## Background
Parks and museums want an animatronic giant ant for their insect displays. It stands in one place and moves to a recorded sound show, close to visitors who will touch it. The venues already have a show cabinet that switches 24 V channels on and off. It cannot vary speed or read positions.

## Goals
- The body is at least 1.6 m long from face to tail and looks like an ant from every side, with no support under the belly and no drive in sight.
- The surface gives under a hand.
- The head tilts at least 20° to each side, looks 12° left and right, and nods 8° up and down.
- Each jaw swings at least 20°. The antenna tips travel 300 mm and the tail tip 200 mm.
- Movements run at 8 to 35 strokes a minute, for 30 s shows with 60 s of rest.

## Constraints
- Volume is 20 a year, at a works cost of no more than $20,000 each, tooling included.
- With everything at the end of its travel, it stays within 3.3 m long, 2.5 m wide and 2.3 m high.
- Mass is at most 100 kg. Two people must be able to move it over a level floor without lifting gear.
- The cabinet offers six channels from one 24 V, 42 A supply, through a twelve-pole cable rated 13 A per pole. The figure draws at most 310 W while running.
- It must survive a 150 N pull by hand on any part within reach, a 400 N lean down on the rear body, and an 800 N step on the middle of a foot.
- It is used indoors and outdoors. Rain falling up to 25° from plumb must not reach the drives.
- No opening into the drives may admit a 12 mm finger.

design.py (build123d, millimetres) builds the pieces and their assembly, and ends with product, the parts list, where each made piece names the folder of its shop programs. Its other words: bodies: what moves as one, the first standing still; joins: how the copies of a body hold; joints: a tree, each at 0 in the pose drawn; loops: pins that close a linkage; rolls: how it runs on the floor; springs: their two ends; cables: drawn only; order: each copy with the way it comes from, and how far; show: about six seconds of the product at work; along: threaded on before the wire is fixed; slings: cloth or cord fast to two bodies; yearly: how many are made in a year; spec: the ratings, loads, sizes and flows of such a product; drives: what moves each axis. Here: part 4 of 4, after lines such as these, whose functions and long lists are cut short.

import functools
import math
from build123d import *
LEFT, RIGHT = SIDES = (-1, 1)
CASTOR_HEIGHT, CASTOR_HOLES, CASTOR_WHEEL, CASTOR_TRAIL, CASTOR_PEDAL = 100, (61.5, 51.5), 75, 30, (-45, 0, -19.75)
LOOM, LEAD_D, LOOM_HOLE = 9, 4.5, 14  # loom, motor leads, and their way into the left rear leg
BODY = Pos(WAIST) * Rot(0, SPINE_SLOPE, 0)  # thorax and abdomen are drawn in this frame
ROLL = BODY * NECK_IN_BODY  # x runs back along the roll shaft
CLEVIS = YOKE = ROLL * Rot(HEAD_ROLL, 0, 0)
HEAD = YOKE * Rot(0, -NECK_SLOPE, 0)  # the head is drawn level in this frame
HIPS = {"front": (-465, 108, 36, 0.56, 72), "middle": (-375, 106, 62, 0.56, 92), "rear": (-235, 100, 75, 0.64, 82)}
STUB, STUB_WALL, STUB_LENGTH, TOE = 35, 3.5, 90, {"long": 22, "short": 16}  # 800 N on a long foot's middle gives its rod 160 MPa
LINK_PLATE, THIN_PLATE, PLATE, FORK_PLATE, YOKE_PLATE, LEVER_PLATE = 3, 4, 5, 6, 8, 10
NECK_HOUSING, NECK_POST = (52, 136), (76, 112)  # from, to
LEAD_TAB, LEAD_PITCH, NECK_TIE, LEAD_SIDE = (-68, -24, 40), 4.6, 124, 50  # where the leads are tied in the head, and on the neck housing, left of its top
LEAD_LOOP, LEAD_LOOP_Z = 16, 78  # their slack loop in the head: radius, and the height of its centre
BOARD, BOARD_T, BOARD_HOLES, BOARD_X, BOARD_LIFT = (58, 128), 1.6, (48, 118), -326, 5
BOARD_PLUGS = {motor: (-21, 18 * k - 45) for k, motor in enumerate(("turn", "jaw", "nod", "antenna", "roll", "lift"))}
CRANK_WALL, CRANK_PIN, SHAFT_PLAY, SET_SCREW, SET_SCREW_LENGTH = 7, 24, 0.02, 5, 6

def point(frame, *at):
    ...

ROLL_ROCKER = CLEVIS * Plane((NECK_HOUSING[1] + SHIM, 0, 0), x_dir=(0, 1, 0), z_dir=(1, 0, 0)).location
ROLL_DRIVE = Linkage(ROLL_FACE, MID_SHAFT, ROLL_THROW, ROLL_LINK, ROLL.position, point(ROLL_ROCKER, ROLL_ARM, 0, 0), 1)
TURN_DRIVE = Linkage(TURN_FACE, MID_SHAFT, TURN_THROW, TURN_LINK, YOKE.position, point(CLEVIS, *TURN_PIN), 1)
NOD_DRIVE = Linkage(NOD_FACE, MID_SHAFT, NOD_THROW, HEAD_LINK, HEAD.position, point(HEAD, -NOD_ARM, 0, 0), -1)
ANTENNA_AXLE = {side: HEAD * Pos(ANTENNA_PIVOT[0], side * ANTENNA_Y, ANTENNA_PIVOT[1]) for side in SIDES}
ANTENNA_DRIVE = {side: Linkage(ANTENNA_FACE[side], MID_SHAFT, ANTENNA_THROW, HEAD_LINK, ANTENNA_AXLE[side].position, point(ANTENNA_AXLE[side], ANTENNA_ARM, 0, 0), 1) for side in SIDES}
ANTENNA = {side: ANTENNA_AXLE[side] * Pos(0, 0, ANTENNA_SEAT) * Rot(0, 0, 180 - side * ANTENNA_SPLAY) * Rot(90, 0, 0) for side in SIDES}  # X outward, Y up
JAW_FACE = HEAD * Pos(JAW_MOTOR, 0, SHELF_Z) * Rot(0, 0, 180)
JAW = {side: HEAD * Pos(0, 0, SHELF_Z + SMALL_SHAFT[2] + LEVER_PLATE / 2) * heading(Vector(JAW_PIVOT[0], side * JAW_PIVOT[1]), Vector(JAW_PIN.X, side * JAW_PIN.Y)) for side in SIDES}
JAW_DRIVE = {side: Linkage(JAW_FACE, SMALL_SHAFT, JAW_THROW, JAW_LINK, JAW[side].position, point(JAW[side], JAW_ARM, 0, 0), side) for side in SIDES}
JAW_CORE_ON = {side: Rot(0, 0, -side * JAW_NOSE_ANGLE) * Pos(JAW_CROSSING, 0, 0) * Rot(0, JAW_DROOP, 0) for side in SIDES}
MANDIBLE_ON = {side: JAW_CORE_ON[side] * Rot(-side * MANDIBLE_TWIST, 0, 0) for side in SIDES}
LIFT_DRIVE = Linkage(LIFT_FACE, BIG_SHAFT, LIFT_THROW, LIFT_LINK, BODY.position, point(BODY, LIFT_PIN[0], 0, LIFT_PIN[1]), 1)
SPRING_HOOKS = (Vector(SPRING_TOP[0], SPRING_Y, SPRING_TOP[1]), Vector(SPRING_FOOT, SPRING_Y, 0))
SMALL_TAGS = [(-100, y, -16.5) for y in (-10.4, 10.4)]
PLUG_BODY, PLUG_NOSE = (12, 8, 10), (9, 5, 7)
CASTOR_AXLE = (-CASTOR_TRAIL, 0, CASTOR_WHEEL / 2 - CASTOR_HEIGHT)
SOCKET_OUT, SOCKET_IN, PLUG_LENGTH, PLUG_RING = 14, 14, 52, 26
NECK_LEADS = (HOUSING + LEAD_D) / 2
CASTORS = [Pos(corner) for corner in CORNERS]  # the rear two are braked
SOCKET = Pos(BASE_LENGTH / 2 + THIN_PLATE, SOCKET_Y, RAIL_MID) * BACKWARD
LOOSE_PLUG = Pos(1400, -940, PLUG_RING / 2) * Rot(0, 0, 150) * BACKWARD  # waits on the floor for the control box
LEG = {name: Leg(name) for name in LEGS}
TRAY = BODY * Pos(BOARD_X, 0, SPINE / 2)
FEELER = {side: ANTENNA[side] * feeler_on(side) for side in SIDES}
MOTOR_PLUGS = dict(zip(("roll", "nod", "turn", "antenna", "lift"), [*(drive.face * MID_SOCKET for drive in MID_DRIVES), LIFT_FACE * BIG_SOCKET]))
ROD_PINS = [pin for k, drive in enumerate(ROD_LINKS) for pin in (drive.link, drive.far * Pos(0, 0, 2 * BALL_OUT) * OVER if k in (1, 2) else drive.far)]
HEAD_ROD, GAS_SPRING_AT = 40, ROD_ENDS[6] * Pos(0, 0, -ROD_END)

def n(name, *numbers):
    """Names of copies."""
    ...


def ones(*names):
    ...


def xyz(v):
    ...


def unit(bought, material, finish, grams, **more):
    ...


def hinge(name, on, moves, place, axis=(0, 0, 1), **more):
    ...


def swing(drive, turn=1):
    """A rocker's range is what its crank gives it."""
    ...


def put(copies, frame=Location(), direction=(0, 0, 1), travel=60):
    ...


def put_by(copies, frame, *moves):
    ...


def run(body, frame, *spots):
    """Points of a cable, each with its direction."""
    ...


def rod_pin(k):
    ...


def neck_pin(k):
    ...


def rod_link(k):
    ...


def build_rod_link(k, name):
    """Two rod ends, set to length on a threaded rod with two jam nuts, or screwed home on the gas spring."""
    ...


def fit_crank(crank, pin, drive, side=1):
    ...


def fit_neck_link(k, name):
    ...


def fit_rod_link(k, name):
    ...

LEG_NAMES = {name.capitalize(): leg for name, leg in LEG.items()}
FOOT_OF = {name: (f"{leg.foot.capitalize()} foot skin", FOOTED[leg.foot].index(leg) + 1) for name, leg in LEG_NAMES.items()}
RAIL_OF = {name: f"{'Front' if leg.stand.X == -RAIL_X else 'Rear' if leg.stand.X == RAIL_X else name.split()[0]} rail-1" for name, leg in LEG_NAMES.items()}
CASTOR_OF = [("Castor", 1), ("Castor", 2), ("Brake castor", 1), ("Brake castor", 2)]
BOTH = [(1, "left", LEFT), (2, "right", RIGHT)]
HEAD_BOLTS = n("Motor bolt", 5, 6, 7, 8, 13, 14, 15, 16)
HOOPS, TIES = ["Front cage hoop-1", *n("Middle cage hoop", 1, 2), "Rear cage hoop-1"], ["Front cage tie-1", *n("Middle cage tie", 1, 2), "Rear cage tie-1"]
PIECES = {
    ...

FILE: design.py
    "Roll pin": unit("slotted spring pin ISO 8752 5 x 28, heavy duty, 17.54 kN", "spring steel", "oiled spring steel", 2.567),
    "Crank pin": unit("slotted spring pin ISO 8752 4 x 24, heavy duty, 11.24 kN", "spring steel", "oiled spring steel", 1.41),
    "Lift crank pin": unit("slotted spring pin ISO 8752 5 x 24, heavy duty, 17.54 kN", "spring steel", "oiled spring steel", 2.2),
    **{name: {"bought": bought} for name, bought in {
        "Bearing inner ring": "BEARING 6204", "Bearing outer ring": "BEARING 6204", "Castor bolt": "ISO4017 M8x12", "Socket screw": "ISO4762 M3x6", "Board screw": "ISO4762 M3x10",
        "Motor bolt": "ISO4762 M5x45", "Jaw motor screw": "ISO10642 M4x10", "Lift motor bolt": "ISO4762 M6x16", "Set screw": "ISO4026 M5x6", "Rod end bolt": "ISO4762 M8x25", "Jam nut": "ISO4035 M8",
        "Head link rod": f"ROD M8x{HEAD_ROD}", "Antenna bolt": "ISO4762 M5x20", "Antenna set screw": "ISO4026 M5x5", "Jaw link washer": "ISO7089 M6",
        "Keeper screw": "ISO4762 M4x8", "Neck link screw": "ISO7380 M8x20"}.items()},
}

BODIES = {
    "frame": ones("Left rail"),
    "clevis": ones("Roll shaft", "Clevis back", "Upper clevis arm", "Lower clevis arm", "Roll rocker", "Roll pin", "Shim", "Neck sleeve") + n("Turn bush", 1, 2) + neck_pin(2) + neck_pin(4) + n("Bearing inner ring", 1, 2),
    "yoke": ones("Yoke back", "Left yoke arm", "Right yoke arm", "Turn motor plate", "Nod pin", "Nod circlip", "Keeper screw") + n("Yoke ear", 1, 2) + n("Turn pivot screw", 1, 2)
    + n("Neck motor", 3) + n("Motor bolt", 9, 10, 11, 12) + n("Motor plug", 3) + rod_pin(2),
    "head": ones("Nod hub", "Keel", "Lead tab", "Head cable tie", "Jaw shelf", "Antenna post", "Antenna motor", "Jaw gearbox", "Jaw motor", "Jaw motor tags", "Head crown", "Head chin", "Neck fold", "Left antenna fold", "Right antenna fold")
    + n("Neck motor", 2) + HEAD_BOLTS + n("Jaw motor screw", 1, 2, 3, 4) + n("Motor plug", 2, 4)
    + [copy for name in ("Nod bush", "Head hoop", "Antenna shim", "Antenna circlip", "Jaw pin", "Jaw shim", "Jaw circlip") for copy in n(name, 1, 2)],
    "abdomen": ones("Waist hub", "Beam", "Stop pin", "Lift hanger", "Lift boss", "Beam spring post", "Left abdomen", "Right abdomen") + n("Waist bush", 1, 2) + n("Stringer", 1, 2, 3, 4) + HOOPS + TIES + rod_pin(8),
    "roll crank": ones("Neck motor shaft", "Roll crank", "Crank pin") + neck_pin(1),
    "roll link": ones("Roll link") + n("Neck link ring", 1, 2),
    "turn crank": ones("Turn crank") + n("Neck motor shaft", 3) + n("Crank pin", 2) + neck_pin(3),
    "turn link": ones("Turn link") + n("Neck link ring", 3, 4),
    "nod crank": ones("Nod crank") + n("Neck motor shaft", 2) + n("Crank pin", 3) + rod_pin(1),
    "nod link": rod_link(1),
    "antenna crank": ones("Antenna motor shaft") + n("Antenna crank", 1, 2) + n("Crank pin", 4, 5) + rod_pin(3) + rod_pin(5),
    "jaw crank": ones("Jaw motor shaft", "Jaw crank", "Set screw", "Jaw link washer") + n("Jaw link screw", 3),
    "lift crank": ones("Lift motor shaft", "Lift crank", "Lift crank pin") + rod_pin(7),
    "lift link": rod_link(4),
    **{f"{word} antenna": [f"{name}-{k}" for name in ("Antenna rocker", "Antenna hub", "Antenna bush", "Antenna socket", "Antenna bolt", "Antenna set screw", "Whip", "Scape skin A", "Scape skin B", "Feeler skin A", "Feeler skin B")]
       + ones(f"{word.capitalize()} scape core") + rod_pin(2 + 2 * k) for k, word, _ in BOTH},
    **{f"{word} antenna link": rod_link(1 + k) for k, word, _ in BOTH},
    **{f"{word} mandible": [f"{name}-{k}" for name in ("Jaw lever", "Jaw hub", "Jaw core", "Jaw bush", "Jaw spacer", "Jaw link screw")] + ones(f"{word.capitalize()} mandible") for k, word, _ in BOTH},
    **{f"{word} jaw link": n("Jaw link", k) + n("Jaw link bush", 2 * k - 1, 2 * k) for k, word, _ in BOTH},
    **{f"castor {part} {k}": n(f"{name} {part}", copy) for k, (name, copy) in enumerate(CASTOR_OF, 1) for part in ("fork", "wheel", "pedal")[:2 + (k > 2)]},
}

# Every screw, stud and nut goes in with medium thread locker, which is not listed as a join
WELDS = [  # MIG fillets; the thin rods are TIG-welded, and each hoop's ends are butt-welded, which is not listed
    ones("Socket plate", "Rear rail"),
    *[ones(f"{a} rail", f"{b} rail") for a in ("Front", "Rear") for b in ("Left", "Right")],
    *[[f"Castor pad-{k}", f"{rail} rail-1"] for k, rails in enumerate([(a, b) for a in ("Front", "Rear") for b in ("Left", "Right")], 1) for rail in rails],
    *[pair for name in LEG_NAMES for pair in ([f"{name} stub-1", RAIL_OF[name]], ones(f"{name} core", f"{name} stub"), ones(f"{name} core", "Spine"), ones(f"{name} toe rod", f"{name} stub"))],
    *[ones(name, "Spine") for name in ("Neck post", "Roll motor plate", "Board tray", "Front thorax hoop", "Rear thorax hoop", "Left fork", "Right fork")],
    ones("Neck housing", "Neck post"), ones("Fork spring post", "Right fork"),
    *[ones(name, "Clevis back") for name in ("Roll shaft", "Upper clevis arm", "Lower clevis arm")],
    *[[copy, "Yoke back-1"] for copy in ones("Left yoke arm", "Right yoke arm", "Turn motor plate") + n("Yoke ear", 1, 2)], ones("Turn motor plate", "Left yoke arm"),
    *[[copy, "Keel-1"] for copy in ones("Nod hub", "Lead tab", "Jaw shelf", "Antenna post") + n("Head hoop", 1, 2)],
    *[[f"{a}-{k}", f"{b}-{k}"] for k in (1, 2) for a, b in (("Antenna socket", "Antenna rocker"), ("Antenna hub", "Antenna rocker"), ("Jaw core", "Jaw lever"), ("Jaw hub", "Jaw lever"))],
    *[[pin, "Jaw shelf-1"] for pin in n("Jaw pin", 1, 2)],
    *[ones(name, "Beam") for name in ("Waist hub", "Stop pin", "Lift hanger", "Beam spring post")], ones("Lift boss", "Lift hanger"),
    *[pair for hoop, tie in zip(HOOPS, TIES) for pair in ([tie, "Beam-1"], [hoop, tie])], *[[stringer, hoop] for hoop in HOOPS for stringer in n("Stringer", 1, 2, 3, 4)],
]
PRESSED = [
    ones("Bearing inner ring", "Roll shaft"),
    *[[f"{name}-{k}", f"{seat}-{(k + each - 1) // each}"] for name, seat, count, each in (
        ("Nod bush", "Nod hub", 2, 2), ("Waist bush", "Waist hub", 2, 2), ("Antenna bush", "Antenna hub", 2, 1), ("Jaw bush", "Jaw hub", 2, 1), ("Jaw link bush", "Jaw link", 4, 2)) for k in range(1, count + 1)],
    *[list(pair) for pair in zip(n("Neck link ring", 1, 2, 3, 4) + n("Turn bush", 1, 2), ones("Roll link", "Roll link", "Turn link", "Turn link", "Upper clevis arm", "Lower clevis arm"))],
    *[[pin, other] for pin, *others in (
        ones("Roll pin", "Roll rocker", "Roll shaft"), ones("Lift crank pin", "Lift crank", "Lift motor shaft"), ones("Crank pin", "Roll crank", "Neck motor shaft"),
        ("Crank pin-2", "Turn crank-1", "Neck motor shaft-3"), ("Crank pin-3", "Nod crank-1", "Neck motor shaft-2"),
        *[(f"Crank pin-{3 + k}", f"Antenna crank-{k}", "Antenna motor shaft-1") for k in (1, 2)]) for other in others],
]
TIED = [ones("Neck cable tie", "Neck housing"), ones("Head cable tie", "Lead tab")]
SNAPPED = [ones("Grommet", "Spine"), ones("Small grommet", "Left rail"), ["Small grommet-2", "Spine-1"], ones("Waist circlip", "Waist pin"), ones("Nod circlip", "Nod pin"),
           *[pair for k in (1, 2) for pair in ([f"Antenna circlip-{k}", "Antenna post-1"], [f"Jaw circlip-{k}", f"Jaw pin-{k}"])],
           *[[f"Motor plug-{k}", motor] for k, motor in enumerate(n("Neck motor", 1, 2, 3) + ones("Antenna motor", "Lift motor"), 1)]]
GLUED = [  # contact adhesive on foam and folds, epoxy on the whips, retaining compound on the bearings
    *[[ring, "Neck housing-1"] for ring in n("Bearing outer ring", 1, 2)],
    ones("Head crown", "Head chin"), ones("Head crown", "Keel"), *[[skin, hoop] for skin in ones("Head crown", "Head chin") for hoop in n("Head hoop", 1, 2)],
    *[ones(fold, "Head crown") for fold in ("Left antenna fold", "Right antenna fold", "Neck fold")], ones("Neck fold", "Head chin"),
    *[ones(fold, skin) for fold in ("Neck fold", "Waist fold") for skin in ("Thorax back", "Thorax breast")], ones("Waist fold", "Left abdomen"), ones("Waist fold", "Right abdomen"),
    *[[f"{word.capitalize()} antenna fold-1", f"Scape skin {half}-{k}"] for k, word, _ in BOTH for half in "AB"],
    ones("Left abdomen", "Right abdomen"), *[[skin, hoop] for skin in ones("Left abdomen", "Right abdomen") for hoop in HOOPS],
    *[ones("Thorax back", name) for name in ("Thorax breast", "Spine", "Front thorax hoop", "Rear thorax hoop")],
    ones("Thorax breast", "Spine"), *[ones("Thorax breast", f"{name} skin {half}") for name in LEG_NAMES for half in "AB"],
    *[[f"{skin} {half}-{k}", other] for skin, k, core in (
        *[(f"{name} skin", 1, f"{name} core-1") for name in LEG_NAMES], *[(skin, k, f"{name} toe rod-1") for name, (skin, k) in FOOT_OF.items()],
        *[("Scape skin", k, f"{word.capitalize()} scape core-1") for k, word, _ in BOTH], *[("Feeler skin", k, f"Whip-{k}") for k in (1, 2)])
      for half, other in (("A", core), ("B", core), ("B", f"{skin} A-{k}"))],
    *[pair for k, word, _ in BOTH for pair in ([f"Whip-{k}", f"{word.capitalize()} scape core-1"], [f"{word.capitalize()} mandible-1", f"Jaw core-{k}"])],
]

# Each axis is a rocker; its motor's crank turns all round.
LINKAGES = [("roll", "roll", "frame", "clevis", ROLL_DRIVE), ("turn", "turn", "yoke", "clevis", TURN_DRIVE), ("nod", "nod", "head", "yoke", NOD_DRIVE), ("lift", "lift", "frame", "abdomen", LIFT_DRIVE),
            *[("antenna", f"{word} antenna", "head", f"{word} antenna", ANTENNA_DRIVE[side]) for _, word, side in BOTH],
            *[("jaw", f"{word} jaw", "head", f"{word} mandible", JAW_DRIVE[side]) for _, word, side in BOTH]]
JOINTS = [
    hinge("head roll", "frame", "clevis", ROLL, (1, 0, 0), range=swing(ROLL_DRIVE, -1)),
    hinge("head turn", "clevis", "yoke", YOKE, range=swing(TURN_DRIVE)),
    hinge("head nod", "yoke", "head", HEAD, (0, 1, 0), range=swing(NOD_DRIVE, -1)),
    *[hinge(f"{word} mandible", "head", f"{word} mandible", JAW[side], range=swing(JAW_DRIVE[side])) for _, word, side in BOTH],
    *[hinge(f"{word} antenna", "head", f"{word} antenna", ANTENNA_AXLE[side], (0, 1, 0), range=swing(ANTENNA_DRIVE[side], side)) for _, word, side in BOTH],
    hinge("abdomen lift", "frame", "abdomen", BODY, (0, -1, 0), range=swing(LIFT_DRIVE)),
    *{crank: hinge(f"{crank} crank", on, f"{crank} crank", drive.crank) for crank, _, on, _, drive in LINKAGES}.values(),
    *[hinge(f"{link} link", f"{crank} crank", f"{link} link", drive.link) for crank, link, _, _, drive in LINKAGES],
    *[joint for k, place in enumerate(CASTORS, 1) for joint in (
        hinge(f"castor swivel {k}", "frame", f"castor fork {k}", place), hinge(f"castor wheel {k}", f"castor fork {k}", f"castor wheel {k}", place * Pos(CASTOR_AXLE), (0, 1, 0)))],
    *[hinge(f"castor brake {k + 2}", f"castor fork {k + 2}", f"castor pedal {k + 2}", CASTORS[k + 1] * Pos(CASTOR_PEDAL), (0, -1, 0), range=[0, 15], holds_by=[f"Brake castor pedal-{k}", f"Brake castor fork-{k}"]) for k in (1, 2)],
]

X, Y, Z, NX, NY, NZ = (1, 0, 0), (0, 1, 0), (0, 0, 1), (-1, 0, 0), (0, -1, 0), (0, 0, -1)

# The skin is bonded shut, and guards every drive. For service it is slit along a seam, and glued and brushed over again.
ORDER = [
    # the welded frame
    {"put": ones("Left rail")}, put("Front rail-1", direction=NX), put("Rear rail-1", direction=X), put("Right rail-1", direction=Y), put(n("Castor pad", 1, 2, 3, 4), direction=NZ), put("Socket plate-1", SOCKET),
    put([f"{name} stub-1" for name in LEG_NAMES]),
    *[step for name, leg in LEG_NAMES.items() for step in (put(f"{name} core-1", leg.stub_place, travel=80), put(f"{name} toe rod-1", leg.toe_place))],
    {"group": "neck post", "steps": [{"put": ones("Neck post")}, put("Neck housing-1", ROLL)]},
    {"group": "spine", "steps": [
        {"put": ones("Spine")}, put("@neck post", BODY), put(ones("Board tray", "Front thorax hoop", "Rear thorax hoop"), BODY), put("Roll motor plate-1", BODY, travel=120),
        put("Left fork-1", BODY, NY), put("Right fork-1", BODY, Y), put("Fork spring post-1", BODY, Y)]},
    put("@spine", BODY, travel=120),
    {"group": "clevis", "steps": [
        {"put": ones("Clevis back")}, put("Roll shaft-1", CLEVIS, X), put("Upper clevis arm-1", CLEVIS), put("Lower clevis arm-1", CLEVIS, NZ), put("Turn bush-1", CLEVIS, NZ, 12), put("Turn bush-2", CLEVIS, travel=12),
        put(ones("Bearing inner ring", "Bearing outer ring"), CLEVIS, X, 100), put("Neck sleeve-1", CLEVIS, X, 90)]},
    {"group": "yoke", "steps": [{"put": ones("Yoke back")}, put("Yoke ear-1", YOKE), put("Left yoke arm-1", YOKE, NY), put("Right yoke arm-1", YOKE, Y), put(["Yoke ear-2", "Turn motor plate-1"], YOKE, NZ)]},
    *[put([f"{name} {part}-{copy}" for part in ("plate", "fork", "wheel", "pedal")[:3 + (name != "Castor")]], direction=NZ) for name, copy in CASTOR_OF],
    *[put_by(n("Castor bolt", *range(k, 17, 2)), Location(), (0, 0, -12.5), (0, 60 * side, 0)) for k, _, side in BOTH],
    # neck
    put_by(n("Bearing inner ring", 2) + n("Bearing outer ring", 2), ROLL, (15, 0, 0), (0, 0, 90)),
    put("@clevis", ROLL, NX, 140), put_by("Shim-1", ROLL, (14, 0, 0), (0, 0, 60)), put_by("Roll rocker-1", ROLL, (12.5, 0, 0), (0, 0, 60)), put("Roll pin-1", ROLL_ROCKER, Y),
    put_by("Roll crank-1", ROLL, (0, 80, 0)), put_by(ones("Neck motor", "Neck motor shaft"), ROLL, (90, 0, 0), (24, 0, 170)), put_by(n("Motor bolt", 1, 2, 3, 4), ROLL, (90, 0, 0), (24, 0, 170)),
    put("Crank pin-1", ROLL_DRIVE.cross, travel=CRANK_PIN + 2), *fit_neck_link(1, "roll link"),
    put("@yoke", YOKE, NX, 120), put("Turn pivot screw-1", YOKE, travel=32), put("Turn pivot screw-2", YOKE, NZ, 32),
    put(n("Neck motor", 3) + n("Neck motor shaft", 3), YOKE, travel=30), put(n("Motor bolt", 9, 10, 11, 12), YOKE, travel=46), *fit_crank("Turn crank-1", "Crank pin-2", TURN_DRIVE),
    *fit_neck_link(2, "turn link"),
    # head
    {"group": "head", "steps": [
        {"put": ones("Keel")}, put("Nod hub-1", HEAD, X), put("Lead tab-1", HEAD, NY), put("Head hoop-1", HEAD, X, 120), put("Head hoop-2", HEAD, NX, 220), put("Jaw shelf-1", HEAD, NZ, 20),
        put(n("Jaw pin", 1, 2), HEAD, travel=20), put("Antenna post-1", HEAD, Y, 120),
        *[put(n("Nod bush", k), HEAD, (0, side, 0), 20) for k, _, side in BOTH],
        put_by(ones("Jaw gearbox", "Jaw motor", "Jaw motor tags", "Jaw motor shaft"), HEAD, (0, 0, -16), (-130, 0, 0)), put(n("Jaw motor screw", 1, 2, 3, 4), HEAD, travel=10), *fit_crank("Jaw crank-1", "Set screw-1", JAW_DRIVE[LEFT]),
        *[step for k, word, side in BOTH for step in (
            {"group": f"{word} jaw", "steps": [{"put": n("Jaw lever", k)}, put(n("Jaw hub", k), HEAD), put(n("Jaw core", k), JAW[side] * JAW_CORE_ON[side], X), put(n("Jaw bush", k), HEAD)]},
            put(f"@{word} jaw", HEAD, travel=30), put(n("Jaw shim", k), HEAD, travel=10), put(n("Jaw circlip", k), HEAD, travel=10),
            {"group": f"{word} jaw link", "steps": [{"put": n("Jaw link", k)}, put(n("Jaw link bush", 2 * k - 1, 2 * k), HEAD)]})],
        put("Jaw spacer-2", HEAD, travel=20), put("@left jaw link", HEAD, travel=30), put(ones("Jaw spacer", "Jaw link washer"), HEAD, travel=20), put("@right jaw link", HEAD, travel=30), put(n("Jaw link screw", 1, 2, 3), HEAD, travel=24),
        put(ones("Antenna motor", "Antenna motor shaft"), HEAD, NY, 30), put(n("Neck motor", 2) + n("Neck motor shaft", 2), HEAD, NY, 30), put(HEAD_BOLTS, HEAD, NY, 46),
        *fit_crank("Nod crank-1", "Crank pin-3", NOD_DRIVE),
        *[step for k, word, side in BOTH for step in (
            *fit_crank(f"Antenna crank-{k}", f"Crank pin-{3 + k}", ANTENNA_DRIVE[side]), build_rod_link(1 + k, f"{word} antenna link"),
            {"group": f"{word} rocker", "steps": [
                {"put": n("Antenna rocker", k)}, put(n("Antenna socket", k), HEAD), put(n("Antenna hub", k), HEAD, Y), put(n("Antenna bush", k), HEAD, Y),
                *[put(copies, ROD_PINS[1 + 2 * k], travel=30) for copies in (n("Rod end spacer", 2 + 2 * k), f"@{word} antenna link", n("Rod end bolt", 2 + 2 * k))]]},
            *[put(copies, HEAD, (0, side, 0), 40) for copies in (n("Rod end spacer", 1 + 2 * k), f"@{word} rocker", n("Antenna shim", k), n("Antenna circlip", k), n("Rod end bolt", 1 + 2 * k))])]]},
    put("@head", YOKE, NX, 240), put("Nod pin-1", YOKE, NY, 90), put("Keeper screw-1", YOKE, NY, 10), put("Nod circlip-1", YOKE, Y, 10), *fit_rod_link(1, "nod link"),
    # abdomen
    {"group": "abdomen", "steps": [
        {"put": ones("Beam")}, put("Waist hub-1", BODY, NX), put(ones("Stop pin", "Lift hanger"), BODY, NY), put("Lift boss-1", BODY, NY), put("Beam spring post-1", BODY, Y), put(TIES, BODY),
        put(HOOPS[1], BODY, NX, 440), put(HOOPS[2], BODY, X, 200), *[put_by(n("Stringer", k + 1), BODY * Rot(45 + 90 * k, 0, 0), (0, -20, 0), (640, 0, 0)) for k in range(4)],
        put(HOOPS[0], BODY, NX, 180), put(HOOPS[3], BODY, X),
        *[put(n("Waist bush", k), BODY, (0, side, 0), 20) for k, _, side in BOTH]]},
    put("@abdomen", BODY, X, 300), put("Waist pin-1", BODY, NY), put("Keeper screw-2", BODY, NY, 10), put("Waist circlip-1", BODY, Y, 10),
    put_by(ones("Lift motor", "Lift motor shaft"), BODY, (0, 24, 0), (18, 0, 0), (0, 0, 220)), put(n("Lift motor bolt", 1, 2, 3), BODY, NY, 20), *fit_crank("Lift crank-1", "Lift crank pin-1", LIFT_DRIVE), *fit_rod_link(4, "lift link"),
    put("Balance spring-1", BODY, Y, 40),
    # electrics
    put("Small grommet-1", direction=NZ), put_by("Small grommet-2", BODY, (0, 18.7, 0), (0, 0, 60)), put("Grommet-1", BODY),
    put(n("Board spacer", 1, 2, 3, 4), BODY, travel=20), put("Board-1", BODY, travel=30), put(n("Board screw", 1, 2, 3, 4), BODY, travel=14),
    *[put(n("Motor plug", k), place, NZ, 10) for k, place in enumerate(MOTOR_PLUGS.values(), 1)],
    {"put": ones("Neck cable tie", "Head cable tie"), "in_place": "tied"},
    put("Loom socket-1", SOCKET), put(n("Socket screw", 1, 2, 3, 4), SOCKET, travel=10), put(n("Loom plug", 1, 2), SOCKET),
    # foam
    put("Thorax breast-1", BODY, NZ, 200), put("Right abdomen-1", BODY, Y, 300),
    *[step for name, leg in LEG_NAMES.items() for half, to in (("A", Z), ("B", NZ)) for step in (
        put(f"{name} skin {half}-1", leg.place, to, 20), put(f"{FOOT_OF[name][0]} {half}-{FOOT_OF[name][1]}", leg.foot_place, to, 30))],
    *[put(f"{word.capitalize()} mandible-1", JAW[side] * MANDIBLE_ON[side], X, 160) for _, word, side in BOTH],
    put("Head chin-1", HEAD, NZ, 160), put("Left abdomen-1", BODY, NY, 300), put("Thorax back-1", BODY, travel=200), put("Head crown-1", HEAD, travel=220),
    *[step for k, word, side in BOTH for step in (
        {"group": f"{word} antenna", "steps": [
            {"put": ones(f"{word.capitalize()} scape core")}, put(n("Whip", k), FEELER[side], X),
            *[put(n(f"{skin} {half}", k), frame, to, 20) for skin, frame in (("Scape skin", ANTENNA[side]), ("Feeler skin", FEELER[side])) for half, to in (("A", Z), ("B", NZ))]]},
        put(f"@{word} antenna", HEAD, travel=70), put(n("Antenna bolt", k), ANTENNA[side], X, 30), put(n("Antenna set screw", k), ANTENNA[side], X, 18))],
    {"put": ones("Left antenna fold", "Right antenna fold"), "in_place": "threaded"},  # down the antennae, once these are bolted in
    {"put": ones("Neck fold", "Waist fold"), "in_place": "wound"},  # slit underneath, wrapped round, and the slit glued shut
]


def lead(motor, *runs):
    """A two-core lead from its plug on the board."""
    x, y = BOARD_PLUGS[motor]
    return {"d": LEAD_D, "finish": "black rubber", "through": run("frame", TRAY, ((x, y, THIN_PLATE + BOARD_LIFT + BOARD_T + 8), Z)) + [spot for one in runs for spot in one]}


def into_plug(body, motor):
    return run(body, MOTOR_PLUGS[motor], ((0, 0, -PLUG_BODY[2]), Z))


def to_yoke(lane):
    """Over the roll motor, tied on the neck housing, and in a slack bow past the clevis."""
    side, y = Rot(LEAD_SIDE, 0, 0), (lane + 0.5) * LEAD_PITCH
    z = math.sqrt(NECK_LEADS**2 - y * y)
    return (run("frame", ROLL * side, ((205, 2 * y - 6, 20), (-1, 0.1, 0.2)), ((NECK_TIE + 16, y, z), NX), ((NECK_TIE - 8, y, z), NX))
            + run("clevis", CLEVIS * side, ((NECK_HOUSING[0], y, z + 5), (-1, 0, 0.15))) + run("yoke", YOKE * side, ((20, y + 2, 48), (-1, 0, 0.1))))


def to_head(lane):
    """On from the yoke, up and over in a slack loop, and down through a tie in the head. The loop holds 70 mm to spare; the neck draws 20."""
    x, y, z = LEAD_TAB[0] - THIN_PLATE - LEAD_D / 2, LEAD_TAB[1] + lane * LEAD_PITCH, LEAD_TAB[2]
    return to_yoke(lane) + run("head", HEAD, ((-16, y - 7, 37), (-1, 0.2, 0.35)), ((x + 2 * LEAD_LOOP, y, LEAD_LOOP_Z), Z), ((x + LEAD_LOOP, y, LEAD_LOOP_Z + LEAD_LOOP), NX),
                               ((x, y, LEAD_LOOP_Z), NZ), ((x, y, z + 8), NZ), ((x, y, z - 4), NZ))


LOOM_LEG = LEG["left rear"]
FLOOR_LOOPS = [((1110 + 10 * k + (140 - 5 * k) * math.cos(a), -870 - (115 - 3 * k) * math.sin(a), LOOM / 2 + LOOM * (k > 3)), (-math.sin(a), -math.cos(a), 0)) for k, a in enumerate(math.pi / 2 * j for j in range(1, 8))]

# The control box on the floor is a cabinet of its own: a 24 V 42 A supply, six relay channels, the show controller, the infrared
# sensor's input and a latching stop button that drops the 24 V to all six. Each channel has a blade fuse for its cores (7.5 A, the lift's 15),
# and a current monitor that drops its relay after 0.3 s at 1.5 times the running current. The figure has no brakes, encoders, sensors or fans,
# and nothing above 24 V enters it. On the floor the loom ends at its plug; the two boxes there are left out
# The controller runs a 30 s show and then rests for 60 s at least; the five larger motors also have a self-resetting thermal switch in their winding.
# Loom, 12 x 1 mm2, socket to board terminal J1: six switched +24 V feeds (pins 1 to 5, the lift's on 6 and 7) and five returns (8 to 12).
# All six draw 12.8 A running and 38 A when they start together: at most 7.6 A in a core and its 13 A pin.
# On the board each feed has a resettable fuse, a freewheel diode, a capacitor and a keyed plug; each lead is 2 x 0.75 mm2, rated 105 C.
#   J2 turn motor 2.4 A (7 stalled), to the yoke        J3 jaw motor 0.6 A (2.5 stalled), to the head
#   J4 nod motor 2.4 A (7 stalled), to the head         J5 antenna motor 1.5 A (4.5 stalled), to the head
#   J6 roll motor 2.4 A (7 stalled), in the thorax      J7 lift motor 3.5 A (10 stalled), down the spine and over the waist hub
CABLES = [
    {"d": LOOM, "finish": "black rubber", "through": run("frame", SOCKET, ((0, 0, SOCKET_OUT + PLUG_LENGTH), Z))
     + run("frame", Location(), ((1215, -830, 80), (0.6, -1, -0.8)), ((1215, -940, LOOM / 2), (-0.6, -1, 0)), *FLOOR_LOOPS) + run("frame", LOOSE_PLUG, ((0, 0, PLUG_LENGTH), NZ))},
    {"d": LOOM, "finish": "black rubber", "through": run("frame", SOCKET, ((0, 0, -SOCKET_IN), NZ)) + run("frame", Pos(LOOM_LEG.stand), ((50, 0, -33), NX), ((0, 0, -2), (-0.25, 0.1, 1)))
     + run("frame", LOOM_LEG.stub_place, ((0, 0, 40), Z), ((0, 0, STUB_LENGTH), Z)) + run("frame", LOOM_LEG.place, *[(edge @ t, -(edge % t)) for edge in LOOM_LEG.path()[-2::-2] for t in (1, 0.5, 0)])
     + run("frame", BODY * Pos(HIPS["rear"][0], 0, 0), ((0, -19, 0), (0, 1, 0.25)), ((-2.6, 1.2, 20), (-0.1, 0.3, 1)), ((-35, 8, 48), NX)) + run("frame", TRAY, ((BOARD[0] / 2 - 4, 4, 17), (-1, -0.1, -0.5)))},
    lead("turn", to_yoke(-2), run("yoke", YOKE, ((-24, -49, 30), (-1, -0.15, 0.25)), ((-70, -56, 64), (-0.6, -0.1, 1)), ((-102, -60, 84), NX)), into_plug("yoke", "turn")),
    lead("jaw", to_head(-1), run("head", HEAD, ((-86, -31, 2), (-0.6, -0.1, -1)), ((-106, -32, -36), (-0.2, 0.2, -1))), run("head", JAW_FACE, ((SMALL_TAGS[0][0], 0, SMALL_TAGS[0][2]), X))),
    lead("nod", to_head(0), run("head", HEAD, ((-94, -28, 14), (-1, -0.4, 0)), ((-122, -40, 19), NX)), into_plug("head", "nod")),
    lead("antenna", to_head(1), run("head", HEAD, ((-90, -23, 20), (-1, -0.4, 0)), ((-112, -32, 42), (-0.6, -0.2, 1)), ((-148, -42, 63), NX)), into_plug("head", "antenna")),
    lead("roll", run("frame", BODY, ((-352, 2, 76), (-0.4, -0.8, 0.6))), into_plug("frame", "roll")),
    lead("lift", run("frame", BODY, ((-325, 32, 64), X), ((-258, 14, 58), (1, -0.3, -0.2)), ((-230.5, -1, 28), NZ), ((-230.5, -1, 13), NZ), ((-210, 4, -6), X), ((-58, 0, 0), X), ((-34, 0, 18), (0.6, 0, 1)), ((0, 0, 34), (1, 0, 0.15)), ((90, 4, 62), (1, 0, 0.3))),
         into_plug("frame", "lift")),
]

product = {
    "name": "Animatronic giant ant",
    "yearly": 20,
    "pieces": PIECES,
    "bodies": BODIES,
    "joins": [[*pair, kind] for kind, pairs in (("weld", WELDS), ("press", PRESSED), ("glue", GLUED), ("snap", SNAPPED), ("tie", TIED)) for pair in pairs],
    "joints": JOINTS,
    "loops": [{"between": [f"{link} link", rocker], "at": xyz(drive.far.position), "axis": xyz(drive.axis)} for _, link, _, rocker, drive in LINKAGES],
    "springs": [{"copy": "Balance spring-1", "from": ["frame", xyz(point(BODY, *SPRING_HOOKS[0]))], "to": ["abdomen", xyz(point(BODY, *SPRING_HOOKS[1]))]}],
    "slings": [["Neck fold-1", "head", "frame"], ["Waist fold-1", "frame", "abdomen"], *[[f"{word.capitalize()} antenna fold-1", "head", f"{word} antenna"] for _, word, _ in BOTH]],
    "rolls": {"along": [1, 0, 0], "wheels": [[f"castor wheel {k}", f"{name} wheel-{copy}"] for k, (name, copy) in enumerate(CASTOR_OF, 1)]},
    "drives": [
        {"joint": "roll crank", "by": ones("Neck motor", "Neck motor shaft"), "rated": 10, "peak": 20, "speed": 72},
        {"joint": "turn crank", "by": n("Neck motor", 3) + n("Neck motor shaft", 3), "rated": 10, "peak": 20, "speed": 72},
        {"joint": "nod crank", "by": n("Neck motor", 2) + n("Neck motor shaft", 2), "rated": 10, "peak": 20, "speed": 72},
        {"joint": "jaw crank", "by": ones("Jaw gearbox", "Jaw motor shaft"), "rated": 1.8, "peak": 5, "speed": 180},
        {"joint": "antenna crank", "by": ones("Antenna motor", "Antenna motor shaft"), "rated": 5, "peak": 10, "speed": 108},
        {"joint": "lift crank", "by": ones("Lift motor", "Lift motor shaft"), "rated": 20, "peak": 40, "speed": 60},
    ],
    "cables": CABLES,
    "order": ORDER,
    "show": [{"move": {"roll crank": 360, "turn crank": 360, "nod crank": 360, "jaw crank": 1080, "antenna crank": 720, "lift crank": 360}, "seconds": 6.7, "steady": True}],
    "spec": {"grams": 78000, "volts": 24, "watts": 310},
}
